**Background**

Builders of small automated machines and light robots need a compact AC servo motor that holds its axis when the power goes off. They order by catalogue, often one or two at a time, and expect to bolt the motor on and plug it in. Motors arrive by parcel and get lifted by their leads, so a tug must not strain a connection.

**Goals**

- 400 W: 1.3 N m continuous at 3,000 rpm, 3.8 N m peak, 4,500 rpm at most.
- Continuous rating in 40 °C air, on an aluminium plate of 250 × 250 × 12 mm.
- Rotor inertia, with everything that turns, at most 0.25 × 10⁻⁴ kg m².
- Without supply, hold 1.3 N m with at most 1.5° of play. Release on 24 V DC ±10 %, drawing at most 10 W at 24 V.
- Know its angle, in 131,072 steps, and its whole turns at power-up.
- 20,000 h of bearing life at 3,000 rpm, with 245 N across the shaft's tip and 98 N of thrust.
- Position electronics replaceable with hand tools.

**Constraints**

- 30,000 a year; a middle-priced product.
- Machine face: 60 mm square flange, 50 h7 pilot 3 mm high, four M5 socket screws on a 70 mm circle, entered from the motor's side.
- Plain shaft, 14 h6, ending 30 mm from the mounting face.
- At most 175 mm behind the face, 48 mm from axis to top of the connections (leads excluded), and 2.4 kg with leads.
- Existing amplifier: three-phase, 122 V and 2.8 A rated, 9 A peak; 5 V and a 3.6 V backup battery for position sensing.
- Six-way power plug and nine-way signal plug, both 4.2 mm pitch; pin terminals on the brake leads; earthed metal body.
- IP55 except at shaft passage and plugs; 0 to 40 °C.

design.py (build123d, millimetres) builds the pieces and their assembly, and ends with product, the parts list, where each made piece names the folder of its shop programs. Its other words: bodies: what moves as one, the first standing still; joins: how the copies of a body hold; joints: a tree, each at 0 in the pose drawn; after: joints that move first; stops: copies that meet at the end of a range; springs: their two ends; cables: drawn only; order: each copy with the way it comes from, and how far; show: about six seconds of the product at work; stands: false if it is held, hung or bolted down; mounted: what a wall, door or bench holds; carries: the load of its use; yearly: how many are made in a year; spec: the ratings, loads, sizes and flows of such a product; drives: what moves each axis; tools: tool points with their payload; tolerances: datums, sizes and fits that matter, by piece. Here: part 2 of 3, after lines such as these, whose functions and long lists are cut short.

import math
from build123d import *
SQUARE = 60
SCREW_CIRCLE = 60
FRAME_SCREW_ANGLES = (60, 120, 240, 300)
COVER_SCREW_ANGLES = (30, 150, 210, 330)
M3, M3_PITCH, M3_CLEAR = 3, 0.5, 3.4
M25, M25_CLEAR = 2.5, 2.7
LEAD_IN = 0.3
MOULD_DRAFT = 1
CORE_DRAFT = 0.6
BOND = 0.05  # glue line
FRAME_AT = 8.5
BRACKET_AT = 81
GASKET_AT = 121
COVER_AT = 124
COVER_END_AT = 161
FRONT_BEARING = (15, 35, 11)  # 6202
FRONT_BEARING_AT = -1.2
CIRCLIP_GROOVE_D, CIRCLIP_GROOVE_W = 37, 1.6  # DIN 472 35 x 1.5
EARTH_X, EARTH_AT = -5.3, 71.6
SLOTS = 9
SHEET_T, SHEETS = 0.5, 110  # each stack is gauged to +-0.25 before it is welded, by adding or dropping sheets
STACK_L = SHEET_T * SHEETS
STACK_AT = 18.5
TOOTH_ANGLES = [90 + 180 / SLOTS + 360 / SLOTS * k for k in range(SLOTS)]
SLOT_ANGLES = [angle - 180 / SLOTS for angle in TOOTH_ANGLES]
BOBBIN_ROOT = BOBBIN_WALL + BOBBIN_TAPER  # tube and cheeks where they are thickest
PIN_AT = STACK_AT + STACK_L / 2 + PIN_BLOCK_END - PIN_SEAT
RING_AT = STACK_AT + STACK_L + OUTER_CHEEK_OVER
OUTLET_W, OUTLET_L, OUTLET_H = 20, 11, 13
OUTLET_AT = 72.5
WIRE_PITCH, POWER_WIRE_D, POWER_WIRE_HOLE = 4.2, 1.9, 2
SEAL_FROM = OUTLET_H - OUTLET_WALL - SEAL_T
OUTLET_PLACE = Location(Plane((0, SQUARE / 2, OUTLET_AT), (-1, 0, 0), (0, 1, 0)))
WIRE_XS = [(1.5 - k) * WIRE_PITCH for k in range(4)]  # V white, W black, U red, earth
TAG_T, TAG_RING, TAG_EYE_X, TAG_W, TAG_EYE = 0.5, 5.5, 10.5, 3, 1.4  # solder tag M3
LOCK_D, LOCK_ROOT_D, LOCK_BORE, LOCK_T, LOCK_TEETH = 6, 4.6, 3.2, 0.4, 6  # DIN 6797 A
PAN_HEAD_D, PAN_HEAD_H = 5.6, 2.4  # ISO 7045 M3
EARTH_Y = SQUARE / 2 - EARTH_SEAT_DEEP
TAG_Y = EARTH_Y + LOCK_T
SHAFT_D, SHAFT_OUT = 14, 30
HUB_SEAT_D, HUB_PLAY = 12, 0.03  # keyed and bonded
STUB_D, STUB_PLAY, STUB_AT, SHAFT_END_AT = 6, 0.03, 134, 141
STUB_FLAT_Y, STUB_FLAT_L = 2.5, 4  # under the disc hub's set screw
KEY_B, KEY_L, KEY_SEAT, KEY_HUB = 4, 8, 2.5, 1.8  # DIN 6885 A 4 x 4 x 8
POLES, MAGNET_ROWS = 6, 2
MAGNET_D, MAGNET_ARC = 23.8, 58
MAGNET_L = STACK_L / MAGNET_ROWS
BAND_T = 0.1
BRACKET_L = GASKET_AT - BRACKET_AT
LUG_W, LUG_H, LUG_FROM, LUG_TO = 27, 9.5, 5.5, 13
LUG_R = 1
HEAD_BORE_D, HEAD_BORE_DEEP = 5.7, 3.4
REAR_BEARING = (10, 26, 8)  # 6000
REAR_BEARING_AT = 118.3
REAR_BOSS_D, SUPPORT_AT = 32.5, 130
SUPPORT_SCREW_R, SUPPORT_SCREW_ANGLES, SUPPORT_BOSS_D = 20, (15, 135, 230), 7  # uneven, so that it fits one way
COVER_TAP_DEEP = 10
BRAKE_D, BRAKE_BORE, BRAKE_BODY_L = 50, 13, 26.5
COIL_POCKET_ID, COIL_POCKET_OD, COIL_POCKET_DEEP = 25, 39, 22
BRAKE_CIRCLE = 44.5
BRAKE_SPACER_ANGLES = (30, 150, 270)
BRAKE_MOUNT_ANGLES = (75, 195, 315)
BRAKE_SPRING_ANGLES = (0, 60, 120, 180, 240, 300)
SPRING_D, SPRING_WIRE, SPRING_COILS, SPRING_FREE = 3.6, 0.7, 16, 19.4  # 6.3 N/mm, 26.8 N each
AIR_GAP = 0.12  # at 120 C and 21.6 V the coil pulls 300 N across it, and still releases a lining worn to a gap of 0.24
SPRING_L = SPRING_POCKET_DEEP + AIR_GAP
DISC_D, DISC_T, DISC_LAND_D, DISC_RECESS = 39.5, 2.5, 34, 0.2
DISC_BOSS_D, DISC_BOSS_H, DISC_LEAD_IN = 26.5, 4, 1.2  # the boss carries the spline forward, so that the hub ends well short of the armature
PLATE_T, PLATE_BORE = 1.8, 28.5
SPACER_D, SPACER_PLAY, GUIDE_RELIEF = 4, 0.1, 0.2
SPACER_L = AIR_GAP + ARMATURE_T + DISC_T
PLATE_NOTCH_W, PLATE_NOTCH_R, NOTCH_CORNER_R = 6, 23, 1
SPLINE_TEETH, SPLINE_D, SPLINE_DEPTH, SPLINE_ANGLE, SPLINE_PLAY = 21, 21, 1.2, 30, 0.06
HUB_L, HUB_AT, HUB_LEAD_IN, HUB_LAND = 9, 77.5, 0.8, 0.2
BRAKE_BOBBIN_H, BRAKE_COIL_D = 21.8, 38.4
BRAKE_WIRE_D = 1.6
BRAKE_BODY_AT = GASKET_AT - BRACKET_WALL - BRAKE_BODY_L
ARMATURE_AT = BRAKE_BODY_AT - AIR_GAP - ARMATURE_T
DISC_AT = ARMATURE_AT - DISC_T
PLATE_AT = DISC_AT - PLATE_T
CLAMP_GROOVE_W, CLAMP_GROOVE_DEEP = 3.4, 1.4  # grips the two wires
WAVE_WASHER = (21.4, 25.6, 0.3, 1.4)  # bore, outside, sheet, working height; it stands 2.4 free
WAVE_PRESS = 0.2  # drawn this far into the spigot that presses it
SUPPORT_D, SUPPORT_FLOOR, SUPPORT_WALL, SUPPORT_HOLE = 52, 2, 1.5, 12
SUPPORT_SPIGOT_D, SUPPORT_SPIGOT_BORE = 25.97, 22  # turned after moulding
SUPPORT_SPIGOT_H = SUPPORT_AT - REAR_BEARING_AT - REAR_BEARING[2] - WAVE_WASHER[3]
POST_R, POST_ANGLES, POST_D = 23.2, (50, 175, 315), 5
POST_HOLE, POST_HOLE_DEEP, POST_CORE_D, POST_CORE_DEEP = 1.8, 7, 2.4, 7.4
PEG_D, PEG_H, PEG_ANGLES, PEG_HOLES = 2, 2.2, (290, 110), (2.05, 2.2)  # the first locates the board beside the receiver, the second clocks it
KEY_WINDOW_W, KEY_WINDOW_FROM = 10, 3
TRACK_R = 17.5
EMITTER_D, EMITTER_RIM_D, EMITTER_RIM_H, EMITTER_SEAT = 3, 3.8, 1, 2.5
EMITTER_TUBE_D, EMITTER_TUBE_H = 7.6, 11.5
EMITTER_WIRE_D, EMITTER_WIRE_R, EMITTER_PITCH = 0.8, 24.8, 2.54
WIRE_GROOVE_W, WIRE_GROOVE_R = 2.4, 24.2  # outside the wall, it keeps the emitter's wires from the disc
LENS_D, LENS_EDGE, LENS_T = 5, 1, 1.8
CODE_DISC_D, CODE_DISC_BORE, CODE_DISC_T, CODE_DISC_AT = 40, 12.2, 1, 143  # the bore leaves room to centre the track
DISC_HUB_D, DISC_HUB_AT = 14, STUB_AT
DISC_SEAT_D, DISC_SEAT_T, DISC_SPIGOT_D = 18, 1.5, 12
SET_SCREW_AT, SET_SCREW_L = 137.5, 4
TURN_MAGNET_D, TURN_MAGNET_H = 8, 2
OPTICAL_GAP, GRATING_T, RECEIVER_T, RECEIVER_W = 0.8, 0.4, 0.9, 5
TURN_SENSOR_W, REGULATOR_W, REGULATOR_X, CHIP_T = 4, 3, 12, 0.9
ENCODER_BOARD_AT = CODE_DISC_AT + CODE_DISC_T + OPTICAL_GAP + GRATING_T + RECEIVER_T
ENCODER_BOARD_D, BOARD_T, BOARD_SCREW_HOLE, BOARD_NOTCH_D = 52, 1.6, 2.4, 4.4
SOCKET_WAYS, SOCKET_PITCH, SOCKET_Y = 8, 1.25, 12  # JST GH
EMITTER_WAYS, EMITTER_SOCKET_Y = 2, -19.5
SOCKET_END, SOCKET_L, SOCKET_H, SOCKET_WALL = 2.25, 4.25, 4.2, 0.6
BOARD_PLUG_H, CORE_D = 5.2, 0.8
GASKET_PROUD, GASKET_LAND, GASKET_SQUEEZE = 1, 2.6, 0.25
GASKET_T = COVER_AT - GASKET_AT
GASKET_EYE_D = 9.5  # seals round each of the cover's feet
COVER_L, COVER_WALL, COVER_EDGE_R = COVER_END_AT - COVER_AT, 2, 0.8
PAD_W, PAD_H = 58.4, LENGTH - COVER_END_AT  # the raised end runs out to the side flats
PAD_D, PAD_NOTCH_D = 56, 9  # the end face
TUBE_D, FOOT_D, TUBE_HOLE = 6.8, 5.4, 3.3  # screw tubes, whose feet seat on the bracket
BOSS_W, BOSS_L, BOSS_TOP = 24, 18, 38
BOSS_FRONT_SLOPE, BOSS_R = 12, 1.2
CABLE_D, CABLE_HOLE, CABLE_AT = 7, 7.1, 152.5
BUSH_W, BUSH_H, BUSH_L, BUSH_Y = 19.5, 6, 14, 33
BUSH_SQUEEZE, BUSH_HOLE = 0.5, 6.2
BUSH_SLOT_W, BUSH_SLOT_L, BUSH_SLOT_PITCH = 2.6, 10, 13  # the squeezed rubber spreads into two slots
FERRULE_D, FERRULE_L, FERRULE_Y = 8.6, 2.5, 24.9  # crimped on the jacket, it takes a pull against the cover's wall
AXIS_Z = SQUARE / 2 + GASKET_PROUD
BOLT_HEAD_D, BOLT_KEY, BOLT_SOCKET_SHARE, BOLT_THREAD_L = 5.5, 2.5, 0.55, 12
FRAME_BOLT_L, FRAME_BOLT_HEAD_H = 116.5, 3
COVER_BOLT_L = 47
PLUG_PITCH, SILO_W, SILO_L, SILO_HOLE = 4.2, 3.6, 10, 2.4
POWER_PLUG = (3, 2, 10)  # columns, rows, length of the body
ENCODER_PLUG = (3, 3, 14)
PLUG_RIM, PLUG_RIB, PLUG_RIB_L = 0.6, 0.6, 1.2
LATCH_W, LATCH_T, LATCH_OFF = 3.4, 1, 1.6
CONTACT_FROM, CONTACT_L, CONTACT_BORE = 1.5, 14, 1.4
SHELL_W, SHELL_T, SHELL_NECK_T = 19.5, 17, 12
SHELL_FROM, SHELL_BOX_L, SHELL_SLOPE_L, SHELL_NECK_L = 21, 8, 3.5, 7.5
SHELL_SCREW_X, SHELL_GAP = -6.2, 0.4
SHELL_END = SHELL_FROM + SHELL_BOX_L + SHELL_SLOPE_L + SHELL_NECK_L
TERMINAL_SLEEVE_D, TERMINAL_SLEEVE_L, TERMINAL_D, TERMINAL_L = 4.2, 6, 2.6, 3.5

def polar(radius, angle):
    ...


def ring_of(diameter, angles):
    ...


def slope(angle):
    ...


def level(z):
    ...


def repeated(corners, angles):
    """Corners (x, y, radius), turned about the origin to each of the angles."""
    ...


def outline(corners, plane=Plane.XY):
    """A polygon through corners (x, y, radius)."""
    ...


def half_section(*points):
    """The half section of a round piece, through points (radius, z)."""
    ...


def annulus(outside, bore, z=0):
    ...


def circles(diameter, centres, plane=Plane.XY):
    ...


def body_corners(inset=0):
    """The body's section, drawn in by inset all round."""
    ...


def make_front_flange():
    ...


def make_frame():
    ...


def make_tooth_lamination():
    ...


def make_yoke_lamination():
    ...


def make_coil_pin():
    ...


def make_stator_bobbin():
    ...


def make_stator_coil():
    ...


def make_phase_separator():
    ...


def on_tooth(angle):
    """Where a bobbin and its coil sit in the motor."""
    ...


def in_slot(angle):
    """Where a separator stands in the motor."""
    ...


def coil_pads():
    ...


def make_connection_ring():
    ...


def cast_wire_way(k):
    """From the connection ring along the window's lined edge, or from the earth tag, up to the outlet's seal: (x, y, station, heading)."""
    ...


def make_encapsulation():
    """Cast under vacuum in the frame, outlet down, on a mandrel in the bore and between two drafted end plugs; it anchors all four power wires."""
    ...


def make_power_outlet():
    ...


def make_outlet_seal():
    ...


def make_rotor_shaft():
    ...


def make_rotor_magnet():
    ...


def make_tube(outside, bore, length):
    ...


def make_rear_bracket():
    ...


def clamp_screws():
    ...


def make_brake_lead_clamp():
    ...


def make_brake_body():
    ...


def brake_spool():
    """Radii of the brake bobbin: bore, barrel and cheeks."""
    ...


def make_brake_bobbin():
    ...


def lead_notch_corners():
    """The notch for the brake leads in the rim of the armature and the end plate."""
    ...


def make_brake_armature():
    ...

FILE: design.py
def make_brake_end_plate():
    with BuildPart() as plate:
        extrude(annulus(BRAKE_D, PLATE_BORE), amount=PLATE_T)
        extrude(outline(lead_notch_corners()), amount=PLATE_T, mode=Mode.SUBTRACT)
        with BuildSketch():  # three radial slots centre it on its screws
            for angle in BRAKE_SPACER_ANGLES:
                SlotCenterPoint(polar(BRAKE_D / 2, angle), polar(BRAKE_CIRCLE / 2, angle), M25_CLEAR)
        extrude(amount=PLATE_T, mode=Mode.SUBTRACT)
    return plate.part


def spline_corners(play=0):
    """The hub's straight-flanked spline, grown by play."""
    half = math.pi * SPLINE_D / SPLINE_TEETH / 4 + play
    tip, root = SPLINE_DEPTH / 2 + play, -SPLINE_DEPTH / 2 + play
    flank = [(SPLINE_D / 2 + rise, half - rise * slope(SPLINE_ANGLE)) for rise in (root, tip)]
    tooth = [(x, -y, 0) for x, y in flank] + [(x, y, 0) for x, y in reversed(flank)]
    return repeated(tooth, [90 + 360 * k / SPLINE_TEETH for k in range(SPLINE_TEETH)])


def disc_blank():
    """The friction disc without its spline: it rubs on its rim only, and a cone in its boss leads the hub in."""
    rim, land, boss, back = DISC_D / 2, DISC_LAND_D / 2, DISC_BOSS_D / 2, DISC_T - DISC_RECESS
    mouth = (SPLINE_D + SPLINE_DEPTH) / 2 + LEAD_IN
    bore = (SPLINE_D - SPLINE_DEPTH) / 2 - LEAD_IN / 2
    with BuildPart() as blank:
        revolve(half_section(
            (mouth, -DISC_BOSS_H), (boss, -DISC_BOSS_H), (boss + DISC_BOSS_H * slope(2 * MOULD_DRAFT), DISC_RECESS), (land, DISC_RECESS), (land, 0),
            (rim, 0), (rim, DISC_T), (land, DISC_T), (land, back), (bore - DISC_BOSS_H * slope(MOULD_DRAFT), back), (bore, DISC_LEAD_IN - DISC_BOSS_H)))
    return blank.part


def make_friction_disc():
    with BuildPart() as disc:
        add(disc_blank())
        extrude(outline(spline_corners(SPLINE_PLAY)), amount=DISC_BOSS_H, both=True, mode=Mode.SUBTRACT)
    return disc.part


def hub_bore(diameter):
    with BuildSketch() as sketch:
        Circle(diameter / 2)
        Rectangle(KEY_B + BOND, HUB_SEAT_D / 2 + KEY_HUB, align=(Align.CENTER, Align.MIN))
    return sketch.sketch


def hub_lead_in():
    """The half section of the chamfer on the ends of the hub's teeth."""
    tip, foot = (SPLINE_D + SPLINE_DEPTH) / 2 - HUB_LAND, HUB_L - HUB_LEAD_IN
    return half_section((tip - HUB_LEAD_IN, HUB_L), (tip, foot), (SPLINE_D, foot), (SPLINE_D, HUB_L))


def make_brake_hub():
    bore = HUB_SEAT_D / 2
    with BuildPart() as hub:
        extrude(outline(spline_corners()), amount=HUB_L)
        extrude(hub_bore(HUB_SEAT_D), amount=HUB_L, mode=Mode.SUBTRACT)
        revolve(half_section((0, 0), (bore + LEAD_IN, 0), (bore, LEAD_IN), (0, LEAD_IN)), mode=Mode.SUBTRACT)
        revolve(hub_lead_in(), mode=Mode.SUBTRACT)
    return hub.part


def emitter_bore():
    """The half section of the tube that holds the emitter and its lens."""
    rim, body, lens = (d / 2 + BOND for d in (EMITTER_RIM_D, EMITTER_D, LENS_D))
    lean, lens_seat = slope(CORE_DRAFT), EMITTER_TUBE_H - LENS_T
    return half_section((0, 0), (rim, 0), (rim, EMITTER_SEAT), (body, EMITTER_SEAT), (body + (lens_seat - EMITTER_SEAT) * lean, lens_seat),
                        (lens, lens_seat), (lens, EMITTER_TUBE_H), (0, EMITTER_TUBE_H))


def make_encoder_support():
    high = ENCODER_BOARD_AT - SUPPORT_AT
    posts, pegs = ring_of(2 * POST_R, POST_ANGLES), ring_of(2 * POST_R, PEG_ANGLES)
    with BuildPart() as support:
        with BuildSketch():
            Circle(SUPPORT_D / 2)
        extrude(amount=high - 1, taper=CORE_DRAFT)
        with BuildSketch(level(SUPPORT_FLOOR)):
            Circle(SUPPORT_D / 2 - SUPPORT_WALL - LEAD_IN)
        extrude(amount=high, taper=-CORE_DRAFT, mode=Mode.SUBTRACT)
        with BuildSketch(level(KEY_WINDOW_FROM)):  # lets the key reach the disc hub's set screw
            with Locations((0, SUPPORT_D / 2)):
                Rectangle(KEY_WINDOW_W, KEY_WINDOW_W)
        extrude(amount=high, taper=-2 * MOULD_DRAFT, mode=Mode.SUBTRACT)
        with BuildSketch(level(SUPPORT_FLOOR)):  # the wall bulges inward behind the wires' groove
            with Locations((0, -WIRE_GROOVE_R - LEAD_IN)):
                Rectangle(WIRE_GROOVE_W + 2 * SUPPORT_WALL, SUPPORT_WALL + LEAD_IN, align=(Align.CENTER, Align.MIN))
        extrude(amount=high - 1 - SUPPORT_FLOOR, taper=CORE_DRAFT)
        with BuildSketch():
            with Locations((0, -WIRE_GROOVE_R)):
                Rectangle(WIRE_GROOVE_W, 2 * SUPPORT_WALL, align=(Align.CENTER, Align.MAX))
        extrude(amount=high, taper=-CORE_DRAFT, mode=Mode.SUBTRACT)
        extrude(circles(POST_D, posts + pegs, level(high)), amount=SUPPORT_FLOOR - high, taper=-CORE_DRAFT)
        extrude(circles(PEG_D, pegs, level(high)), amount=PEG_H)
        chamfer(support.edges().group_by(Axis.Z)[-1], LEAD_IN)
        extrude(circles(POST_CORE_D, pegs), amount=high - SUPPORT_FLOOR, taper=CORE_DRAFT, mode=Mode.SUBTRACT)
        extrude(circles(POST_HOLE, posts, level(high)), amount=-POST_HOLE_DEEP, taper=CORE_DRAFT, mode=Mode.SUBTRACT)
        extrude(circles(POST_CORE_D, posts), amount=POST_CORE_DEEP, taper=CORE_DRAFT, mode=Mode.SUBTRACT)
        extrude(circles(EMITTER_TUBE_D, [(0, -TRACK_R)], level(EMITTER_TUBE_H)), amount=SUPPORT_FLOOR - EMITTER_TUBE_H, taper=-CORE_DRAFT)
        revolve(half_section(  # the spigot that centres it in the bearing seat and bears on the wave washer
            (SUPPORT_SPIGOT_BORE / 2, 0), (SUPPORT_SPIGOT_D / 2, 0), (SUPPORT_SPIGOT_D / 2, LEAD_IN - SUPPORT_SPIGOT_H),
            (SUPPORT_SPIGOT_D / 2 - LEAD_IN, -SUPPORT_SPIGOT_H), (SUPPORT_SPIGOT_BORE / 2, -SUPPORT_SPIGOT_H)))
        revolve(Pos(0, -TRACK_R) * emitter_bore(), Axis((0, -TRACK_R, 0), (0, 0, 1)), mode=Mode.SUBTRACT)
        extrude(circles(SUPPORT_HOLE, [(0, 0)]), amount=SUPPORT_FLOOR, mode=Mode.SUBTRACT)
        extrude(circles(M3_CLEAR, ring_of(2 * SUPPORT_SCREW_R, SUPPORT_SCREW_ANGLES)), amount=SUPPORT_FLOOR, mode=Mode.SUBTRACT)
    return support.part


def make_disc_hub():
    seat = CODE_DISC_AT - DISC_HUB_AT
    top = seat + CODE_DISC_T
    bore, pocket = STUB_D / 2, TURN_MAGNET_D / 2 + BOND
    with BuildPart() as hub:
        revolve(half_section(
            (bore, LEAD_IN), (bore + LEAD_IN, 0), (DISC_HUB_D / 2, 0), (DISC_HUB_D / 2, seat - DISC_SEAT_T), (DISC_SEAT_D / 2, seat - DISC_SEAT_T),
            (DISC_SEAT_D / 2, seat), (DISC_SPIGOT_D / 2, seat), (DISC_SPIGOT_D / 2, top - LEAD_IN), (DISC_SPIGOT_D / 2 - LEAD_IN, top),
            (pocket, top), (pocket, top - TURN_MAGNET_H), (bore, top - TURN_MAGNET_H)))
        extrude(circles(M3, [(0, SET_SCREW_AT - DISC_HUB_AT)], Plane.XZ), amount=-DISC_HUB_D, mode=Mode.SUBTRACT)
    return hub.part


def make_encoder_board():
    with BuildPart() as board:
        with BuildSketch():
            Circle(ENCODER_BOARD_D / 2)
        extrude(amount=BOARD_T)
        with Locations(*ring_of(2 * POST_R, POST_ANGLES)):
            Hole(BOARD_SCREW_HOLE / 2)
        for centre, hole in zip(ring_of(2 * POST_R, PEG_ANGLES), PEG_HOLES):
            with Locations(centre):
                Hole(hole / 2)
        with Locations((0, -ENCODER_BOARD_D / 2)):  # lets the emitter's wires past
            Hole(BOARD_NOTCH_D / 2)
    return board.part


def make_cover_gasket():
    feet = ring_of(SCREW_CIRCLE, COVER_SCREW_ANGLES)
    with BuildPart() as gasket:
        extrude(outline(body_corners(-GASKET_PROUD), level(-GASKET_SQUEEZE)), amount=GASKET_T + 2 * GASKET_SQUEEZE)
        with BuildSketch(level(-GASKET_T)):
            add(outline(body_corners(GASKET_LAND)))
            with Locations(*feet):
                Circle(GASKET_EYE_D / 2, mode=Mode.SUBTRACT)
        extrude(amount=3 * GASKET_T, mode=Mode.SUBTRACT)
        with Locations(*feet):
            Hole(FOOT_D / 2)
    return gasket.part


def pad_outline(inset, z):
    """The raised pad on the cover's end, notched for the screw heads."""
    with BuildSketch(level(z)) as sketch:
        Circle(PAD_D / 2 - inset)
        Rectangle(PAD_W - 2 * inset, SCREW_CIRCLE / 2)
        for x, y in ring_of(SCREW_CIRCLE, COVER_SCREW_ANGLES):
            SlotCenterPoint((2 * x, y), (x, y), PAD_NOTCH_D + 2 * inset, mode=Mode.SUBTRACT)
    return sketch.sketch


def cover_room():
    """The inside of the cover, less the screw tubes, which fill its side corners."""
    with BuildPart() as room:
        extrude(outline(body_corners(COVER_WALL)), amount=COVER_L - COVER_WALL)
        draft([face for face in room.faces() if abs(face.normal_at().Z) < 0.5], Plane.XY, MOULD_DRAFT)
        with BuildSketch():
            for x, y in ring_of(SCREW_CIRCLE, COVER_SCREW_ANGLES):
                outward = Vector(math.copysign(1, x), math.copysign(1, y))
                SlotCenterPoint(Vector(x, y) + outward, (x, y), TUBE_D)
        extrude(amount=COVER_L, taper=-CORE_DRAFT, mode=Mode.SUBTRACT)
        extrude(pad_outline(COVER_WALL, COVER_L - COVER_WALL), amount=PAD_H)
    return room.part


def cable_boss():
    foot = SQUARE / 2 - 1
    rear, front = COVER_L, COVER_L - BOSS_L
    high = BOSS_TOP - foot
    with BuildPart() as boss:
        with BuildSketch(Plane.XZ.offset(-foot)):
            with Locations((0, (front + rear) / 2)):
                Rectangle(BOSS_W, BOSS_L)
        with BuildSketch(Plane.XZ.offset(-BOSS_TOP)):
            setback = high * slope(BOSS_FRONT_SLOPE)
            with Locations((0, (front + setback + rear) / 2)):
                Rectangle(BOSS_W - 2 * high * slope(2 * MOULD_DRAFT), BOSS_L - setback)
        loft()
        fillet([e for e in boss.edges() if e.center().Y > foot + 1 and e.center().Z < rear - 1], BOSS_R)
    return boss.part


def bush_outline(z):
    with BuildSketch(level(z)) as sketch:
        with Locations((0, BUSH_Y)):
            RectangleRounded(BUSH_W, BUSH_H, LUG_R)
    return sketch.sketch


def tube_hole():
    """The half section of a cover screw's hole, cored from both ends."""
    middle, r = (COVER_L - GASKET_T) / 2, TUBE_HOLE / 2
    mouth = r + (COVER_L - middle) * slope(CORE_DRAFT)
    return half_section((0, -GASKET_T), (mouth, -GASKET_T), (r, middle), (mouth, COVER_L), (0, COVER_L))


def cable_hole():
    """Down through the boss and the cover's wall."""
    deep = BOSS_TOP - SQUARE / 2 + 2 * COVER_WALL
    with BuildPart() as hole:
        with Locations(Plane((0, BOSS_TOP, CABLE_AT - COVER_AT), (1, 0, 0), (0, -1, 0))):
            Cone(CABLE_HOLE / 2 + deep * slope(CORE_DRAFT), CABLE_HOLE / 2, deep, align=(Align.CENTER, Align.CENTER, Align.MIN))
    return hole.part


def make_encoder_cover():
    screws = ring_of(SCREW_CIRCLE, COVER_SCREW_ANGLES)
    with BuildPart() as cover:
        extrude(outline(body_corners()), amount=COVER_L, taper=MOULD_DRAFT)
        extrude(pad_outline(0, COVER_L), amount=PAD_H)
        fillet(cover.edges().group_by(Axis.Z)[-1], COVER_EDGE_R)
        add(cable_boss())
        add(cover_room(), mode=Mode.SUBTRACT)
        extrude(circles(FOOT_D, screws), amount=-GASKET_T)
        for x, y in screws:
            revolve(Pos(x, y) * tube_hole(), Axis((x, y, 0), (0, 0, 1)), mode=Mode.SUBTRACT)
        extrude(bush_outline(COVER_L), amount=-BUSH_L, taper=CORE_DRAFT, mode=Mode.SUBTRACT)
        add(cable_hole(), mode=Mode.SUBTRACT)
    return cover.part


def make_cable_bush():
    with BuildPart() as bush:
        with BuildSketch():
            RectangleRounded(BUSH_W, BUSH_H + 2 * BUSH_SQUEEZE, LUG_R)
        extrude(amount=BUSH_L)
        with BuildSketch(Plane.XZ):
            with Locations((0, BUSH_L / 2)), GridLocations(BUSH_SLOT_PITCH, 0, 2, 1):
                SlotOverall(BUSH_SLOT_L, BUSH_SLOT_W, rotation=90)
        extrude(amount=BUSH_H, both=True, mode=Mode.SUBTRACT)
        extrude(circles(BUSH_HOLE, [(0, CABLE_AT - COVER_END_AT + BUSH_L)], Plane.XZ), amount=BUSH_H, both=True, mode=Mode.SUBTRACT)
    return bush.part


def make_bolt(length, head_h):
    with BuildPart() as bolt:
        revolve(half_section((0, -length), (M3 / 2 - LEAD_IN, -length), (M3 / 2, LEAD_IN - length), (M3 / 2, 0), (BOLT_HEAD_D / 2, 0),
                             (BOLT_HEAD_D / 2, head_h - LEAD_IN), (BOLT_HEAD_D / 2 - LEAD_IN, head_h), (0, head_h)))
        with BuildSketch(level(head_h)):
            RegularPolygon(BOLT_KEY / 2, 6, major_radius=False)
        extrude(amount=-head_h * BOLT_SOCKET_SHARE, mode=Mode.SUBTRACT)
    return bolt.part


def make_frame_bolt():
    return make_bolt(FRAME_BOLT_L, FRAME_BOLT_HEAD_H)


def make_cover_bolt():
    return make_bolt(COVER_BOLT_L, PAD_H)


def make_brake_spacer():
    return make_tube(SPACER_D, M25_CLEAR, SPACER_L)


def make_brake_spring():
    return make_tube(SPRING_D, SPRING_D - 2 * SPRING_WIRE, SPRING_L)


# Bought pieces, to their catalogue sizes
def make_screw(d, length, head_d, head_h, key=None):
    """A button head if it takes a key, else a cross-recessed pan head."""
    with BuildPart() as screw:
        with BuildSketch():
            Circle(head_d / 2)
        extrude(amount=head_h)
        fillet(screw.edges().sort_by(Axis.Z)[-1], head_h * (0.9 if key else 0.55))
        with BuildSketch():
            Circle(d / 2)
        extrude(amount=-length)
        chamfer(screw.edges().sort_by(Axis.Z)[0], d * 0.12)
        with BuildSketch(level(head_h)):
            if key:
                RegularPolygon(key / 2, 6, major_radius=False)
            else:
                Rectangle(d, d / 4)
                Rectangle(d / 4, d)
        extrude(amount=-head_h * 0.55, mode=Mode.SUBTRACT)
    return screw.part


def make_set_screw():
    with BuildPart() as screw:
        with BuildSketch():
            Circle(M3 / 2)
        extrude(amount=-SET_SCREW_L)
        chamfer(screw.edges().sort_by(Axis.Z)[0], M3 * 0.12)
        with BuildSketch():
            RegularPolygon(M3 / 4, 6, major_radius=False)
        extrude(amount=-M3 / 2, mode=Mode.SUBTRACT)
    return screw.part


def race_d(bore, outside):
    return bore + 0.32 * (outside - bore)


def make_inner_ring(bore, outside, width):
    return make_tube(race_d(bore, outside), bore, width)


def make_outer_ring(bore, outside, width):
    """With its balls and shields."""
    inner, land = race_d(bore, outside) / 2 + 0.025, outside / 2 - 0.16 * (outside - bore)
    with BuildPart() as ring:
        revolve(half_section((inner, LEAD_IN), (land, LEAD_IN), (land, 0), (outside / 2, 0), (outside / 2, width), (land, width),
                             (land, width - LEAD_IN), (inner, width - LEAD_IN)))
    return ring.part


def make_circlip():
    thick, lug, back, hole, gap = 1.5, 5.4, 3.4, 2.5, 6.8  # DIN 472 35 x 1.5
    outer = CIRCLIP_GROOVE_D / 2
    reach, across = outer - lug + hole, gap / 2 + hole
    turn = math.asin(across / reach)
    with BuildPart() as ring:
        with BuildSketch() as flat:
            Circle(outer + back)
            with Locations((0, -0.2 * back)):
                Circle(outer - 0.8 * back, mode=Mode.SUBTRACT)
            with Locations(Rot(0, 0, math.degrees(turn))):
                with Locations((-gap / 4, -outer)):
                    Rectangle(2 * hole + gap / 2, 2 * lug)
            mirror(about=Plane.YZ)
            Circle(outer, mode=Mode.INTERSECT)
            Rectangle(gap, 2 * outer, align=(Align.CENTER, Align.MAX), mode=Mode.SUBTRACT)
            fillet(flat.vertices(), 0.2 * back)
            with Locations(*[(side * across, -reach * math.cos(turn)) for side in (-1, 1)]):
                Circle(hole / 2, mode=Mode.SUBTRACT)
        extrude(amount=thick)
    return ring.part


def make_wave_washer():
    bore, outside, sheet, high = WAVE_WASHER
    wave = (high + WAVE_PRESS - sheet) / 2
    rims = [Edge.make_spline([(*polar(d / 2, a), wave + wave * math.cos(math.radians(3 * a))) for a in range(0, 360, 10)], periodic=True)
            for d in (bore, outside)]
    with BuildPart() as washer:
        extrude(Face.make_surface_from_curves(*rims), amount=sheet, dir=(0, 0, 1))
    return washer.part


def make_key():
    with BuildPart() as key:
        with BuildSketch():
            SlotOverall(KEY_L, KEY_B)
        extrude(amount=KEY_B)
        chamfer(key.edges().filter_by(Plane.XY), 0.2)
    return key.part


def make_toothed_washer():
    with BuildPart() as washer:
        with BuildSketch():
            Circle(LOCK_D / 2)
            with PolarLocations(LOCK_ROOT_D / 2, LOCK_TEETH):
                Rectangle(LOCK_D, LOCK_D / LOCK_TEETH, align=(Align.MIN, Align.CENTER), mode=Mode.SUBTRACT)
            Circle(LOCK_BORE / 2, mode=Mode.SUBTRACT)
        extrude(amount=LOCK_T)
    return washer.part


def make_earth_tag():
    with BuildPart() as tag:
        with BuildSketch():
            Circle(TAG_RING / 2)
            SlotCenterPoint((TAG_EYE_X / 2, 0), (TAG_EYE_X, 0), TAG_W)
            Circle(M3 / 2 + 0.1, mode=Mode.SUBTRACT)
            with Locations((TAG_EYE_X, 0)):
                Circle(TAG_EYE / 2, mode=Mode.SUBTRACT)
        extrude(amount=TAG_T)
    return tag.part


EMITTER_H, EMITTER_LEAD_L, EMITTER_LEAD_W = 5.2, 4, 0.5  # 3 mm leaded lamp


def make_emitter():
    with BuildPart() as emitter:
        with BuildSketch():
            Circle(EMITTER_D / 2)
        extrude(amount=EMITTER_H)
        fillet(emitter.edges().sort_by(Axis.Z)[-1], EMITTER_D * 0.45)
        with BuildSketch():
            Circle(EMITTER_RIM_D / 2)
        extrude(amount=EMITTER_RIM_H)
        with BuildSketch():
            with GridLocations(EMITTER_PITCH, 1, 2, 1):
                Rectangle(EMITTER_LEAD_W, EMITTER_LEAD_W)
        extrude(amount=-EMITTER_LEAD_L)
    return emitter.part


def make_lens():
    with BuildPart() as lens:
        with BuildSketch(Plane.XZ):
            with BuildLine():
                Polyline((0, LENS_T), (0, 0), (LENS_D / 2, 0), (LENS_D / 2, LENS_EDGE))
                TangentArc((0, LENS_T), (LENS_D / 2, LENS_EDGE), tangent=(1, 0))
            make_face()
        revolve()
    return lens.part


def make_turn_magnet():
    with BuildPart() as magnet:
        with BuildSketch():
            Circle(TURN_MAGNET_D / 2)
        extrude(amount=TURN_MAGNET_H)
        chamfer(magnet.edges().filter_by(GeomType.CIRCLE), 0.15)
    return magnet.part


def make_chip(width, thick):
    with BuildPart() as chip:
        with BuildSketch():
            Rectangle(width, width)
        extrude(amount=thick)
    return chip.part


def socket_ways(count):
    return [(k - (count - 1) / 2) * SOCKET_PITCH for k in range(count)]


def socket_width(count):
    return (count - 1) * SOCKET_PITCH + 2 * SOCKET_END


def make_board_socket(count):
    with BuildPart() as socket:
        with BuildSketch():
            Rectangle(socket_width(count), SOCKET_L)
        extrude(amount=SOCKET_H)
        offset(amount=-SOCKET_WALL, openings=socket.faces().sort_by(Axis.Z)[-1])
    return socket.part


def make_board_plug(count):
    with BuildPart() as plug:
        with BuildSketch():
            Rectangle(socket_width(count) - 2 * SOCKET_WALL, SOCKET_L - 2 * SOCKET_WALL)
        extrude(amount=BOARD_PLUG_H)
        with Locations(*[(x, 0, BOARD_PLUG_H) for x in socket_ways(count)]):
            Hole(CORE_D / 2 + BOND, BOARD_PLUG_H / 2)
    return plug.part


def plug_ways(columns, rows, _):
    return [((i - (columns - 1) / 2) * PLUG_PITCH, (j - (rows - 1) / 2) * PLUG_PITCH) for j in range(rows) for i in range(columns)]


def plug_size(columns, rows, _):
    return columns * PLUG_PITCH + 2 * PLUG_RIM, rows * PLUG_PITCH + 2 * PLUG_RIM


def make_plug(columns, rows, body_l):
    width, depth = plug_size(columns, rows, body_l)
    ways = plug_ways(columns, rows, body_l)
    with BuildPart() as plug:
        with BuildSketch():
            with Locations(*ways):
                RectangleRounded(SILO_W, SILO_W, 0.5)
        extrude(amount=-SILO_L)
        with BuildSketch(level(-SILO_L)):
            RectangleRounded(width, depth, 0.4)
        extrude(amount=-body_l)
        side, root = -depth / 2, -SILO_L - 2 * LATCH_T  # the latch lies underneath
        extrude(outline([(side, root, 0), (side - LATCH_OFF - LATCH_T, root, 0), (side - LATCH_OFF - LATCH_T, -SILO_L / 2, 0),
                         (side - LATCH_OFF / 2, -SILO_L / 2 - LATCH_T, 0), (side - LATCH_OFF, -SILO_L / 2 - LATCH_T, 0),
                         (side - LATCH_OFF, -SILO_L, 0), (side, -SILO_L, 0)], Plane.YZ), amount=LATCH_W / 2, both=True)
        with Locations(*ways):
            Hole(SILO_HOLE / 2)
    return plug.part


def make_power_plug():
    width, depth = plug_size(*POWER_PLUG)
    with BuildPart() as plug:
        add(make_plug(*POWER_PLUG))
        with BuildSketch(level(-SILO_L - POWER_PLUG[2])):  # the finger rib along its rear edge
            with Locations((0, depth / 2)):
                Rectangle(width - 2 * PLUG_RIM, PLUG_RIB, align=(Align.CENTER, Align.MIN))
        extrude(amount=PLUG_RIB_L)
    return plug.part


def make_plug_shell():
    """One half of the encoder plug's cable clamp: it lies on the +y side."""
    box_end, neck = SHELL_FROM + SHELL_BOX_L, SHELL_END - SHELL_NECK_L
    width, depth = plug_size(*ENCODER_PLUG)
    with BuildPart() as shell:
        extrude(outline([(SHELL_GAP / 2, -SHELL_FROM, 0), (SHELL_T / 2, -SHELL_FROM, 0.5), (SHELL_T / 2, -box_end, 0.5), (SHELL_NECK_T / 2, -neck, 0.5),
                         (SHELL_NECK_T / 2, -SHELL_END, 0.5), (SHELL_GAP / 2, -SHELL_END, 0)], Plane.YZ), amount=SHELL_W / 2, both=True)
        with BuildSketch(level(-SHELL_FROM)):
            Rectangle(width, depth)
        extrude(amount=-SHELL_BOX_L, mode=Mode.SUBTRACT)
        with BuildSketch(Plane.XZ.offset(-SHELL_T / 2)):  # the groove across its face
            with Locations((0, -SHELL_FROM - 2)):
                Rectangle(width - 2, 0.8)
        extrude(amount=0.5, mode=Mode.SUBTRACT)
        Hole(CABLE_D / 2, 2 * SHELL_END)
        with Locations(Plane.XZ.rotated((180, 0, 0)).offset(SHELL_NECK_T / 2)):
            with Locations((SHELL_SCREW_X, SHELL_END - SHELL_NECK_L / 2.5)):
                CounterBoreHole(M25_CLEAR / 2, M25 + 0.1, 2, SHELL_T)
            with Locations((-SHELL_SCREW_X, SHELL_END - SHELL_NECK_L / 2.5)):
                CounterBoreHole(M25 / 2, M25, 2.5, SHELL_T)
    return shell.part


def make_terminal_sleeve():
    with BuildPart() as sleeve:
        extrude(annulus(TERMINAL_SLEEVE_D, TERMINAL_D), amount=TERMINAL_SLEEVE_L)
        chamfer(sleeve.edges().group_by(Axis.Z)[-1].sort_by(SortBy.RADIUS)[-1], 0.6)
    return sleeve.part


def make_terminal_pin():
    with BuildPart() as pin:
        extrude(annulus(TERMINAL_D, BRAKE_WIRE_D, TERMINAL_SLEEVE_L / 2), amount=TERMINAL_SLEEVE_L / 2)
        with BuildSketch(level(TERMINAL_SLEEVE_L)):
            Circle(TERMINAL_D / 2)
        extrude(amount=TERMINAL_L)
        fillet(pin.edges().sort_by(Axis.Z)[-1], 0.5)
    return pin.part


# Places
MOTOR = Location(Plane((0, 0, AXIS_Z), (-1, 0, 0), (0, 1, 0)))
POWER_PLUG_PLACE = Location((85, -116, 5.9), (138, 69, -47))
ENCODER_PLUG_PLACE = Location((10.5, -119, 5.9), (135, 35, -43))
TERMINAL_PLACES = [Location(Plane((20, -47, 83), z_dir=(-3, 4, 8))), Location(Plane((31, -52, 46), z_dir=(2, 8, 7)))]
HEADS_FORWARD = Rot(180, 0, 0)
HEADS_UP = Rot(-90, 0, 0)


def at(station, x=0, y=0):
    return MOTOR * Pos(x, y, station)


def spot(x, y, station):
    return list(at(station, x, y).position)


def heading(points, k):
    before, here, after = (Vector(points[min(max(i, 0), len(points) - 1)]) for i in (k - 1, k, k + 1))
    return sum((step.normalized() for step in (here - before, after - here) if step.length), Vector()).normalized()


def course(points):
    """Points along a lead, each with its heading."""
    return [(Vector(point), heading(points, k)) for k, point in enumerate(points)]


def strand(way, radius, angle):
    """The course of one core inside a sleeve or jacket."""
    side, last, out = Vector(1, 0, 0), way[0][1].normalized(), []
    for point, ahead in way:
        ahead = ahead.normalized()
        side = side - (last + ahead) * (side.dot(ahead) / (1 + last.dot(ahead)))  # carried round the bend without twist
        side, last = (side - ahead * side.dot(ahead)).normalized(), ahead
        across, up = polar(radius, angle)
        out.append((point + side * across + ahead.cross(side) * up, ahead))
    return out


def placed(place, *marks):
    """Marks (x, y, z, heading) of a piece, in the product."""
    return [((place * Pos(x, y, z)).position, (place * Pos(*ahead)).position - place.position) for x, y, z, ahead in marks]


def cable(d, finish, way):
    return {"d": d, "finish": finish, "through": [["frame", list(point), list(ahead.normalized())] for point, ahead in way]}


UP, DOWN, FORWARD, BACK = (0, 1, 0), (0, -1, 0), (0, 0, -1), (0, 0, 1)
TOP = SQUARE / 2
BOARD_PLUG_TOP = ENCODER_BOARD_AT + BOARD_T + SOCKET_WALL + BOARD_PLUG_H
CONTACT_END = -CONTACT_FROM - CONTACT_L
POWER_WAYS = [plug_ways(*POWER_PLUG)[k] for k in (4, 3, 5, 0)]
ENCODER_WAYS = [way for way in plug_ways(*ENCODER_PLUG) if any(way)]
SLEEVE_WAY = course([(-13, 62, 89), (-30, 51, 93), (-41, 34, 99), (-48, 14, 104), (-50, -12, 108), (-48, -38, 107), (-40, -60, 102),
                     (-29, -78, 93), (-18, -90, 83), (-5, -99, 72), (9, -104, 59), (24, -108, 47), (43, -110, 31), (60, -110, 16)])
JACKET_WAY = [*placed(MOTOR, (0, FERRULE_Y - 0.5, CABLE_AT, UP), (0, BOSS_TOP - 1, CABLE_AT, UP)),
              *course([(0, 143, 78), (-2, 129, 86), (-7, 112, 90), (-15, 84, 95), (-23, 53, 99), (-30, 21, 104), (-35, -12, 106), (-36, -37, 103),
                       (-36, -55, 94), (-33, -69, 79), (-30, -79, 63), (-25, -86, 47), (-16, -93, 32)])[1:-1],
              *placed(ENCODER_PLUG_PLACE, (0, 0, -SHELL_END, BACK), (0, 0, -SHELL_FROM - SHELL_BOX_L - 1, BACK))]
SERVICE_LOOP = placed(MOTOR, (0, -5, CABLE_AT + 4, DOWN), (-9, -14, CABLE_AT + 3, (-1, 0, 0)), (-18, -5, CABLE_AT + 1, UP),
                      (-18, 8, CABLE_AT, UP), (-9, 18.5, CABLE_AT, (1, 0.2, 0)))
BRAKE_WAYS = [
    [(0, 85, 74), (-2, 83, 81), (-9, 77, 88), (-20, 68, 93), (-30, 46, 103), (-28, 20, 111), (-29, 2, 114), (-29, -18, 110), (-32, -36, 98),
     (-42, -43, 90), (-44, -59, 86), (-33, -81, 87), (-18, -94, 88), (-5, -95, 87), (5, -86, 80), (12, -73, 74), (17, -61, 73), (20, -52, 77), (20, -47, 83)],
    [(-1, 85, 74), (-4, 81, 81), (-9, 74, 88), (-20, 64, 93), (-31, 46, 101), (-27, 15, 113), (-28, -5, 112), (-29, -22, 106), (-34, -38, 96),
     (-44, -45, 88), (-42, -62, 85), (-30, -84, 86), (-18, -96, 83), (-6, -103, 78), (8, -105, 71), (17, -97, 60), (24, -79, 49), (29, -61, 44), (31, -52, 46)]]


def power_wire(k, finish, angle):
    """From the connection ring, or the earth tag, through outlet and sleeve to its contact."""
    inside = [*cast_wire_way(k), (WIRE_XS[k], TOP + OUTLET_H, OUTLET_AT, UP)]
    plug = [(*POWER_WAYS[k], z, BACK) for z in (-SILO_L - POWER_PLUG[2], CONTACT_END)]
    return cable(POWER_WIRE_D, finish, placed(MOTOR, *inside) + strand(SLEEVE_WAY, POWER_WIRE_D * 0.75, angle)[:-1] + placed(POWER_PLUG_PLACE, *plug))


def brake_wire(k):
    """From the coil along the bracket's channel, through the clamp, to its terminal."""
    x, run, rise = (2 * k - 1) * (BRAKE_WIRE_D + BOND) / 2, PLATE_NOTCH_R + BRAKE_WIRE_D, BRACKET_AT + LUG_FROM - CLAMP_GROOVE_DEEP / 2
    bend = 3.4 * BRAKE_WIRE_D
    inside = [(x, BRAKE_COIL_D / 2, BRAKE_BODY_AT + 2 * bend, UP), (x, run, BRAKE_BODY_AT + bend - 0.5, FORWARD), (x, run, rise + bend, FORWARD),
              (x, run + bend, rise, UP), (x, TOP + LUG_H, rise, UP)]
    end = [(0, 0, z, BACK) for z in (0, TERMINAL_SLEEVE_L / 2)]
    return cable(BRAKE_WIRE_D, "#303030 plastic", placed(MOTOR, *inside) + course(BRAKE_WAYS[k])[1:-1] + placed(TERMINAL_PLACES[k], *end))

def encoder_core(k, finish):
    """From the board's plug, round a loop that lets the cover lift off, and through the jacket to its contact."""
    x, top = socket_ways(SOCKET_WAYS)[k], BOARD_PLUG_TOP
    inside = [(x, SOCKET_Y, top - BOARD_PLUG_H / 2, BACK), (x, SOCKET_Y, top, BACK), (x * 0.9, SOCKET_Y - 4, top + 4, DOWN)]
    plug = [(*ENCODER_WAYS[k], z, BACK) for z in (-SILO_L - ENCODER_PLUG[2], CONTACT_END)]
    return cable(CORE_D, finish, placed(MOTOR, *inside) + strand(SERVICE_LOOP + JACKET_WAY, CABLE_D / 4, 360 * k / SOCKET_WAYS) + placed(ENCODER_PLUG_PLACE, *plug))


def emitter_wire(side, finish):
    """From the emitter's lead, up the support's groove and past the board's notch, over to its plug."""
    lead, x, run = side * EMITTER_PITCH / 2, side * SOCKET_PITCH / 2, -EMITTER_WIRE_R
    tip = SUPPORT_AT + EMITTER_SEAT - EMITTER_RIM_H - EMITTER_LEAD_L
    under, over = (EMITTER_WIRE_R - TRACK_R) / 2, (EMITTER_WIRE_R + EMITTER_SOCKET_Y) / 2
    return cable(EMITTER_WIRE_D, finish, placed(
        MOTOR, (lead, -TRACK_R, tip, FORWARD), ((lead + x) / 2, run + under, tip - under, DOWN), (x, run, tip, BACK), (x, run, BOARD_PLUG_TOP, BACK),
        (x, run + over, BOARD_PLUG_TOP + over, UP), (x, EMITTER_SOCKET_Y, BOARD_PLUG_TOP, FORWARD), (x, EMITTER_SOCKET_Y, BOARD_PLUG_TOP - BOARD_PLUG_H / 2, FORWARD)))


if __name__ == "__main__":
    tooth_sheet, yoke_sheet = make_tooth_lamination(), make_yoke_lamination()
    bobbin, coil, magnet = make_stator_bobbin(), make_stator_coil(), make_rotor_magnet()
    coil_pin, separator = make_coil_pin(), make_phase_separator()
    spring, spacer = make_brake_spring(), make_brake_spacer()
    frame_bolt, cover_bolt = make_frame_bolt(), make_cover_bolt()
    pan_m3x8, clamp_screw = make_screw(M3, 8, PAN_HEAD_D, PAN_HEAD_H), make_screw(M3, 10, PAN_HEAD_D, PAN_HEAD_H)
    plate_screw, board_screw = make_screw(M25, 12, 4.7, 1.4, key=1.5), make_screw(2.2, 6.5, 4.2, 1.8)
    contact, shell, shell_screw = make_tube(SILO_HOLE, CONTACT_BORE, CONTACT_L), make_plug_shell(), make_screw(M25, 8, 5, 2.1)
    terminal_sleeve, terminal_pin = make_terminal_sleeve(), make_terminal_pin()
    bobbin_at = BRAKE_BODY_AT + COIL_POCKET_DEEP - BRAKE_BOBBIN_H
    board_top = ENCODER_BOARD_AT + BOARD_T
    shell_screw_place = Pos(SHELL_SCREW_X, SHELL_NECK_T / 2 - 2, SHELL_NECK_L / 2.5 - SHELL_END) * HEADS_UP
    assembly = Compound(children=[
        at(0) * make_front_flange(),  # Front flange-1
        at(FRAME_AT) * make_frame(),  # Frame-1
        *[at(STACK_AT + k * SHEET_T) * tooth_sheet for k in range(SHEETS)],  # Tooth lamination
        *[at(STACK_AT + k * SHEET_T) * yoke_sheet for k in range(SHEETS)],  # Yoke lamination
        *[MOTOR * on_tooth(angle) * bobbin for angle in TOOTH_ANGLES],  # Stator bobbin
        *[MOTOR * on_tooth(angle) * coil for angle in TOOTH_ANGLES],  # Stator coil
        *[at(PIN_AT, x, y) * coil_pin for x, y in coil_pads()],  # Coil pin
        *[MOTOR * in_slot(angle) * separator for angle in SLOT_ANGLES],  # Phase separator
        at(RING_AT) * make_connection_ring(),  # Connection ring-1
        at(0) * make_encapsulation(),  # Stator encapsulation-1
        MOTOR * OUTLET_PLACE * make_power_outlet(),  # Power outlet-1
        MOTOR * OUTLET_PLACE * Pos(0, 0, SEAL_FROM) * make_outlet_seal(),  # Outlet seal-1
        at(EARTH_AT, EARTH_X, EARTH_Y) * HEADS_UP * make_toothed_washer(),  # Earth washer-1
        at(EARTH_AT, EARTH_X, TAG_Y) * HEADS_UP * make_earth_tag(),  # Earth tag-1
        at(EARTH_AT, EARTH_X, TAG_Y + TAG_T) * HEADS_UP * make_screw(M3, 4, PAN_HEAD_D, PAN_HEAD_H),  # Earth screw-1
        at(0) * make_rotor_shaft(),  # Rotor shaft-1
        *[at(STACK_AT + row * MAGNET_L) * Rot(0, 0, 360 / POLES * k) * magnet for row in range(MAGNET_ROWS) for k in range(POLES)],  # Rotor magnet
        at(STACK_AT) * make_tube(MAGNET_D + 2 * BAND_T, MAGNET_D, STACK_L),  # Magnet band-1
        at(FRONT_BEARING_AT) * make_inner_ring(*FRONT_BEARING),  # Front bearing inner ring-1
        at(FRONT_BEARING_AT) * make_outer_ring(*FRONT_BEARING),  # Front bearing outer ring-1
        at(FRONT_BEARING_AT + FRONT_BEARING[2]) * make_circlip(),  # Bearing circlip-1
        at(HUB_AT + HUB_L / 2, 0, HUB_SEAT_D / 2 - KEY_SEAT) * HEADS_UP * Rot(0, 0, 90) * make_key(),  # Hub key-1
        at(HUB_AT) * make_brake_hub(),  # Brake hub-1
        at(BRACKET_AT) * make_rear_bracket(),  # Rear bracket-1
        *[at(GASKET_AT - HEAD_BORE_DEEP, x, y) * frame_bolt for x, y in ring_of(SCREW_CIRCLE, FRAME_SCREW_ANGLES)],  # Frame bolt
        at(BRAKE_BODY_AT) * make_brake_body(),  # Brake body-1
        at(bobbin_at) * make_brake_bobbin(),  # Brake bobbin-1
        at(bobbin_at + BOBBIN_ROOT) * make_tube(BRAKE_COIL_D, 2 * brake_spool()[1], BRAKE_BOBBIN_H - 2 * BOBBIN_ROOT),  # Brake coil-1
        *[at(BRAKE_BODY_AT - AIR_GAP, x, y) * spring for x, y in ring_of(BRAKE_CIRCLE, BRAKE_SPRING_ANGLES)],  # Brake spring
        *[at(DISC_AT, x, y) * spacer for x, y in ring_of(BRAKE_CIRCLE, BRAKE_SPACER_ANGLES)],  # Brake spacer
        at(ARMATURE_AT) * make_brake_armature(),  # Brake armature-1
        at(DISC_AT) * make_friction_disc(),  # Friction disc-1
        at(PLATE_AT) * make_brake_end_plate(),  # Brake end plate-1
        *[at(PLATE_AT, x, y) * HEADS_FORWARD * plate_screw for x, y in ring_of(BRAKE_CIRCLE, BRAKE_SPACER_ANGLES)],  # End plate screw
        *[at(GASKET_AT, x, y) * pan_m3x8 for x, y in ring_of(BRAKE_CIRCLE, BRAKE_MOUNT_ANGLES)],  # Brake mounting screw
        at(BRACKET_AT) * make_brake_lead_clamp(),  # Brake lead clamp-1
        *[at(BRACKET_AT, x, y) * HEADS_FORWARD * clamp_screw for x, y in clamp_screws()],  # Lead clamp screw
        at(REAR_BEARING_AT) * make_inner_ring(*REAR_BEARING),  # Rear bearing inner ring-1
        at(REAR_BEARING_AT) * make_outer_ring(*REAR_BEARING),  # Rear bearing outer ring-1
        at(REAR_BEARING_AT + REAR_BEARING[2]) * make_wave_washer(),  # Wave washer-1
        at(SUPPORT_AT) * make_encoder_support(),  # Encoder support-1
        *[at(SUPPORT_AT + SUPPORT_FLOOR, x, y) * pan_m3x8 for x, y in ring_of(2 * SUPPORT_SCREW_R, SUPPORT_SCREW_ANGLES)],  # Support screw
        at(SUPPORT_AT + EMITTER_SEAT - EMITTER_RIM_H, 0, -TRACK_R) * make_emitter(),  # Encoder emitter-1
        at(SUPPORT_AT + EMITTER_TUBE_H - LENS_T, 0, -TRACK_R) * make_lens(),  # Emitter lens-1
        at(DISC_HUB_AT) * make_disc_hub(),  # Disc hub-1
        at(SET_SCREW_AT, 0, STUB_FLAT_Y + SET_SCREW_L) * HEADS_UP * make_set_screw(),  # Hub set screw-1
        at(CODE_DISC_AT) * make_tube(CODE_DISC_D, CODE_DISC_BORE, CODE_DISC_T),  # Code disc-1
        at(CODE_DISC_AT + CODE_DISC_T - TURN_MAGNET_H) * make_turn_magnet(),  # Turn count magnet-1
        at(ENCODER_BOARD_AT - RECEIVER_T - GRATING_T, 0, -TRACK_R) * make_chip(RECEIVER_W - 1, GRATING_T),  # Fixed grating-1
        at(ENCODER_BOARD_AT - RECEIVER_T, 0, -TRACK_R) * make_chip(RECEIVER_W, RECEIVER_T),  # Encoder receiver-1
        at(ENCODER_BOARD_AT - CHIP_T) * make_chip(TURN_SENSOR_W, CHIP_T),  # Turn sensor-1
        at(board_top, REGULATOR_X) * make_chip(REGULATOR_W, CHIP_T),  # Voltage regulator-1
        at(ENCODER_BOARD_AT) * make_encoder_board(),  # Encoder board-1
        *[at(board_top, x, y) * board_screw for x, y in ring_of(2 * POST_R, POST_ANGLES)],  # Board screw
        at(board_top, 0, SOCKET_Y) * make_board_socket(SOCKET_WAYS),  # Board socket-1
        at(board_top + SOCKET_WALL, 0, SOCKET_Y) * make_board_plug(SOCKET_WAYS),  # Board plug-1
        at(board_top, 0, EMITTER_SOCKET_Y) * make_board_socket(EMITTER_WAYS),  # Emitter socket-1
        at(board_top + SOCKET_WALL, 0, EMITTER_SOCKET_Y) * make_board_plug(EMITTER_WAYS),  # Emitter plug-1
        at(GASKET_AT) * make_cover_gasket(),  # Cover gasket-1
        at(COVER_AT) * make_encoder_cover(),  # Encoder cover-1
        at(COVER_END_AT - BUSH_L, 0, BUSH_Y) * make_cable_bush(),  # Cable bush-1
        at(CABLE_AT, 0, FERRULE_Y) * HEADS_UP * make_tube(FERRULE_D, CABLE_D, FERRULE_L),  # Cable ferrule-1
        *[at(COVER_END_AT, x, y) * cover_bolt for x, y in ring_of(SCREW_CIRCLE, COVER_SCREW_ANGLES)],  # Cover bolt
        POWER_PLUG_PLACE * make_power_plug(),  # Power plug-1
        *[POWER_PLUG_PLACE * Pos(x, y, CONTACT_END) * contact for x, y in POWER_WAYS],  # Power plug contact
        ENCODER_PLUG_PLACE * make_plug(*ENCODER_PLUG),  # Encoder plug-1
        *[ENCODER_PLUG_PLACE * Pos(x, y, CONTACT_END) * contact for x, y in ENCODER_WAYS],  # Encoder plug contact
        *[ENCODER_PLUG_PLACE * Rot(0, 0, turn) * shell for turn in (0, 180)],  # Plug clamp shell
        *[ENCODER_PLUG_PLACE * Rot(0, 0, turn) * shell_screw_place * shell_screw for turn in (0, 180)],  # Plug clamp screw
        *[place * terminal_sleeve for place in TERMINAL_PLACES],  # Brake terminal sleeve
        *[place * terminal_pin for place in TERMINAL_PLACES],  # Brake terminal pin
    ])


def copies(name, count):
    return [f"{name}-{k + 1}" for k in range(count)]


def made(folder, material, finish, **more):
    return {"folder": folder, "material": material, "finish": finish, **more}


def m3_threads(start, end, angles=None):
    """A bolt's thread, or the tapped holes at those angles on the screw circle."""
    centres = ring_of(SCREW_CIRCLE, angles) if angles else [(0, 0)]
    return [{"male": not angles, "d": M3, "pitch": M3_PITCH, "from": [x, y, start], "to": [x, y, end]} for x, y in centres]


def bought(name, material, finish, grams, **more):
    return {"bought": name, "material": material, "finish": finish, "grams": grams, **more}


def fit(diameter, z, size, **more):
    """The tolerance of a round face about the axis."""
    return {"at": [diameter / 2, 0, z], "size": size, **more}


def shoulder(diameter, z, place=0.05):
    """The tolerance of a face square to the axis."""
    return {"at": [diameter / 2, 0, z], "place": place}


def put(names, way=None, travel=30):
    step = {"put": [names] if isinstance(names, str) else names}
    return step | {"from": list(way), "travel": travel} if way else step


def in_place(name, how):
    return {"put": [name], "in_place": how}


def group(name, *steps):
    return {"group": name, "steps": list(steps)}


def outward(angle):
    x, y = polar(1, angle)
    return [-x, 0, y]


FRONT, REAR, ABOVE, BELOW = [0, -1, 0], [0, 1, 0], [0, 0, 1], [0, 0, -1]
TEETH, YOKES = copies("Tooth lamination", SHEETS), copies("Yoke lamination", SHEETS)
BOBBINS, COILS = copies("Stator bobbin", SLOTS), copies("Stator coil", SLOTS)
PINS, SEPARATORS = copies("Coil pin", 2 * SLOTS), copies("Phase separator", SLOTS)
MAGNETS, SPRINGS = copies("Rotor magnet", POLES * MAGNET_ROWS), copies("Brake spring", len(BRAKE_SPRING_ANGLES))
BODY_PAINT, BLACK_PLASTIC = "#393838 paint", "#161618 plastic"
POWER_PLUG_NAME = "6-way crimp plug, 4.2 mm pitch, 600 V 9 A, with four contacts"
ENCODER_PLUG_NAME = "9-way crimp plug, 4.2 mm pitch, with eight contacts and a screwed cable clamp"
TERMINAL_NAME = "insulated crimp pin terminal, red, 0.3-1.5 mm2"
CONNECTOR_NAME = "JST GH connector, 8-way, keyed and latched"
EMITTER_CONNECTOR_NAME = "JST GH connector, 2-way, keyed and latched"
SHELL_SIDES = [list(ahead) for _, ahead in placed(ENCODER_PLUG_PLACE, (0, 0, 0, UP), (0, 0, 0, DOWN))]
SHAFT_TIP = spot(0, 0, -SHAFT_OUT)

product = {
    "name": "AC servo motor with brake, 400 W, 60 mm flange",
    "yearly": 30000,
    "pieces": {
        "Front flange": made("front_flange", "aluminium A380", "aluminium", threads=m3_threads(FRAME_AT, 0, FRAME_SCREW_ANGLES)),
        "Frame": made("frame", "aluminium 6063-T6", BODY_PAINT),
        "Tooth lamination": made("tooth_lamination", "electrical steel M400-50A", "grey steel"),
        "Yoke lamination": made("yoke_lamination", "electrical steel M400-50A", "grey steel"),
        "Stator bobbin": made("stator_bobbin", "PPS-GF40", "#cdbb94 plastic"),
        "Stator coil": bought("enamelled copper wire 0.315 mm, grade 2, class F, wound 183 turns, 5.6 ohm", "copper", "copper", 18.5),  # wound in house
        "Coil pin": bought("bobbin terminal pin 0.8 x 6, tinned", "brass, tinned", "tinned", 0.025),
        "Phase separator": made("phase_separator", "PET", "#ece6d2 plastic"),  # polyester film faced with aramid paper, class F
        "Connection ring": made("connection_ring", "FR4", "green"),
        "Stator encapsulation": bought("filled epoxy potting resin, class F, poured", "epoxy resin", "#7a4a22 plastic", 30),  # cast in house
        "Power outlet": made("power_outlet", "PBT-GF30 V0", BLACK_PLASTIC),
        "Outlet seal": made("outlet_seal", "rubber NBR", "black rubber"),
        "Earth washer": bought("toothed lock washer DIN 6797 A 3.2, 6 x 0.4", "spring steel", "zinc steel", 0.05),
        "Earth tag": bought("solder tag M3, straight, 0.5 thick", "brass, tinned", "tinned", 0.17),
        "Earth screw": {"bought": "ISO7045 M3x4"},
        "Rotor shaft": made("rotor_shaft", "steel C45", "bright steel"),
        "Rotor magnet": bought("sintered neodymium arc magnet N48SH, 23.8 x 18 x 27.5, 58 degrees", "neodymium", "nickel", 6.3),
        "Magnet band": bought("glass-fibre epoxy banding tape, wound and cured", "glass fibre", "#c9c08a plastic", 0.8),  # wound in house
        "Front bearing inner ring": {"bought": "BEARING 6202 C3", "material": "steel", "finish": "bright steel"},
        "Front bearing outer ring": {"bought": "BEARING 6202 C3", "material": "steel", "finish": "bright steel"},
        "Bearing circlip": bought("bore circlip DIN 472 35 x 1.5, groove 37 x 1.6", "spring steel", "blackened spring steel", 3.3, flexible=True),
        "Hub key": bought("parallel key DIN6885 A 4 x 4 x 8, steel C45", "steel C45", "bright steel", 0.9),
        "Brake hub": made("brake_hub", "sintered steel", "grey steel"),
        "Rear bracket": made("rear_bracket", "aluminium A380", BODY_PAINT, threads=m3_threads(BRACKET_L, BRACKET_L - COVER_TAP_DEEP, COVER_SCREW_ANGLES)),
        "Frame bolt": made("frame_bolt", "bolt steel 23MnB4", "zinc steel", threads=m3_threads(-FRAME_BOLT_L, BOLT_THREAD_L - FRAME_BOLT_L)),
        "Brake body": made("brake_body", "sintered steel", "nickel"),  # pure soft magnetic iron powder, 7.2 g/cm3, magnetically annealed
        "Brake bobbin": made("brake_bobbin", "PBT-GF30 V0", BLACK_PLASTIC),
        "Brake coil": bought("enamelled copper wire 0.236 mm, wound 1630 turns: brake coil 24 V 8.7 W, releases 1.8 N m", "copper", "copper", 68),  # wound in house
        "Brake spring": made("brake_spring", "spring steel", "spring steel"),
        "Brake spacer": made("brake_spacer", "brass C360", "brass"),
        "Brake armature": made("brake_armature", "mild steel S235", "nickel"),
        "Friction disc": made("friction_disc", "bakelite", "#2f6b35 plastic"),  # phenolic friction lining, static friction 0.4 or more on nickel
        "Brake end plate": made("brake_end_plate", "mild steel S235", "nickel"),
        "End plate screw": {"bought": "ISO7380 M2.5x12"},
        "Brake mounting screw": {"bought": "ISO7045 M3x8"},
        "Brake lead clamp": made("brake_lead_clamp", "PBT-GF30 V0", BLACK_PLASTIC),
        "Lead clamp screw": {"bought": "ISO7045 M3x10"},
        "Rear bearing inner ring": {"bought": "BEARING 6000 C3", "material": "steel", "finish": "bright steel"},
        "Rear bearing outer ring": {"bought": "BEARING 6000 C3", "material": "steel", "finish": "bright steel"},
        "Wave washer": bought("wave spring washer for bearing 6000, 25.6 x 21.4 x 0.3, 2.4 free, 40 N at 1.4", "spring steel", "bright steel", 0.37, flexible=True),
        "Encoder support": made("encoder_support", "PPS-GF40", BLACK_PLASTIC),
        "Support screw": {"bought": "ISO7045 M3x8"},
        "Encoder emitter": bought("infrared LED 3 mm, 850 nm, 1.5 V 20 mA 0.03 W", "epoxy", "clear", 0.1),
        "Emitter lens": bought("singlet lens 5 mm, plano-convex, f 8 mm, glass", "glass", "clear", 0.1),
        "Disc hub": made("disc_hub", "aluminium 6061-T6", "aluminium"),
        "Hub set screw": {"bought": "ISO4026 M3x4"},
        "Code disc": bought("chromium-on-glass absolute encoder disc, 17 bit, 40 x 12.2 x 1", "glass", "clear", 2.9),
        "Turn count magnet": bought("neodymium disc 8 x 2, N35SH, magnetised across its diameter", "neodymium", "nickel", 0.75),
        "Fixed grating": bought("chromium-on-glass reticle 4 x 4 x 0.4", "glass", "clear", 0.02),
        "Encoder receiver": bought("photodiode array with 17 bit interpolator, optical QFN 5 x 5, 3.3 V", "epoxy", BLACK_PLASTIC, 0.06),
        "Turn sensor": bought("battery-backed Hall turn counter, on-axis, QFN 4 x 4 x 0.9", "epoxy", BLACK_PLASTIC, 0.04),
        "Voltage regulator": bought("low-drop regulator 5 V to 3.3 V, DFN 3 x 3 x 0.9", "epoxy", BLACK_PLASTIC, 0.02),
        "Encoder board": made("encoder_board", "FR4", "green"),
        "Board screw": {"bought": "TAPPING 2.2x6.5"},
        "Board socket": bought(CONNECTOR_NAME, "PA6", "#efe9d8 plastic", 0.3),
        "Board plug": bought(CONNECTOR_NAME, "PA6", "#efe9d8 plastic", 0.2),
        "Emitter socket": bought(EMITTER_CONNECTOR_NAME, "PA6", "#efe9d8 plastic", 0.12),
        "Emitter plug": bought(EMITTER_CONNECTOR_NAME, "PA6", "#efe9d8 plastic", 0.08),
        "Cover gasket": made("cover_gasket", "rubber NBR", "black rubber"),
        "Encoder cover": made("encoder_cover", "PBT-GF30 V0", "#3a3a3d plastic"),
        "Cable bush": made("cable_bush", "rubber NBR", "black rubber"),
        "Cable ferrule": bought("crimp ferrule for 7 mm cable, 8.6 x 2.5", "brass, tinned", "tinned", 0.4),
        "Cover bolt": made("cover_bolt", "cold-heading steel C10C", "zinc steel", threads=m3_threads(-COVER_BOLT_L, BOLT_THREAD_L - COVER_BOLT_L)),
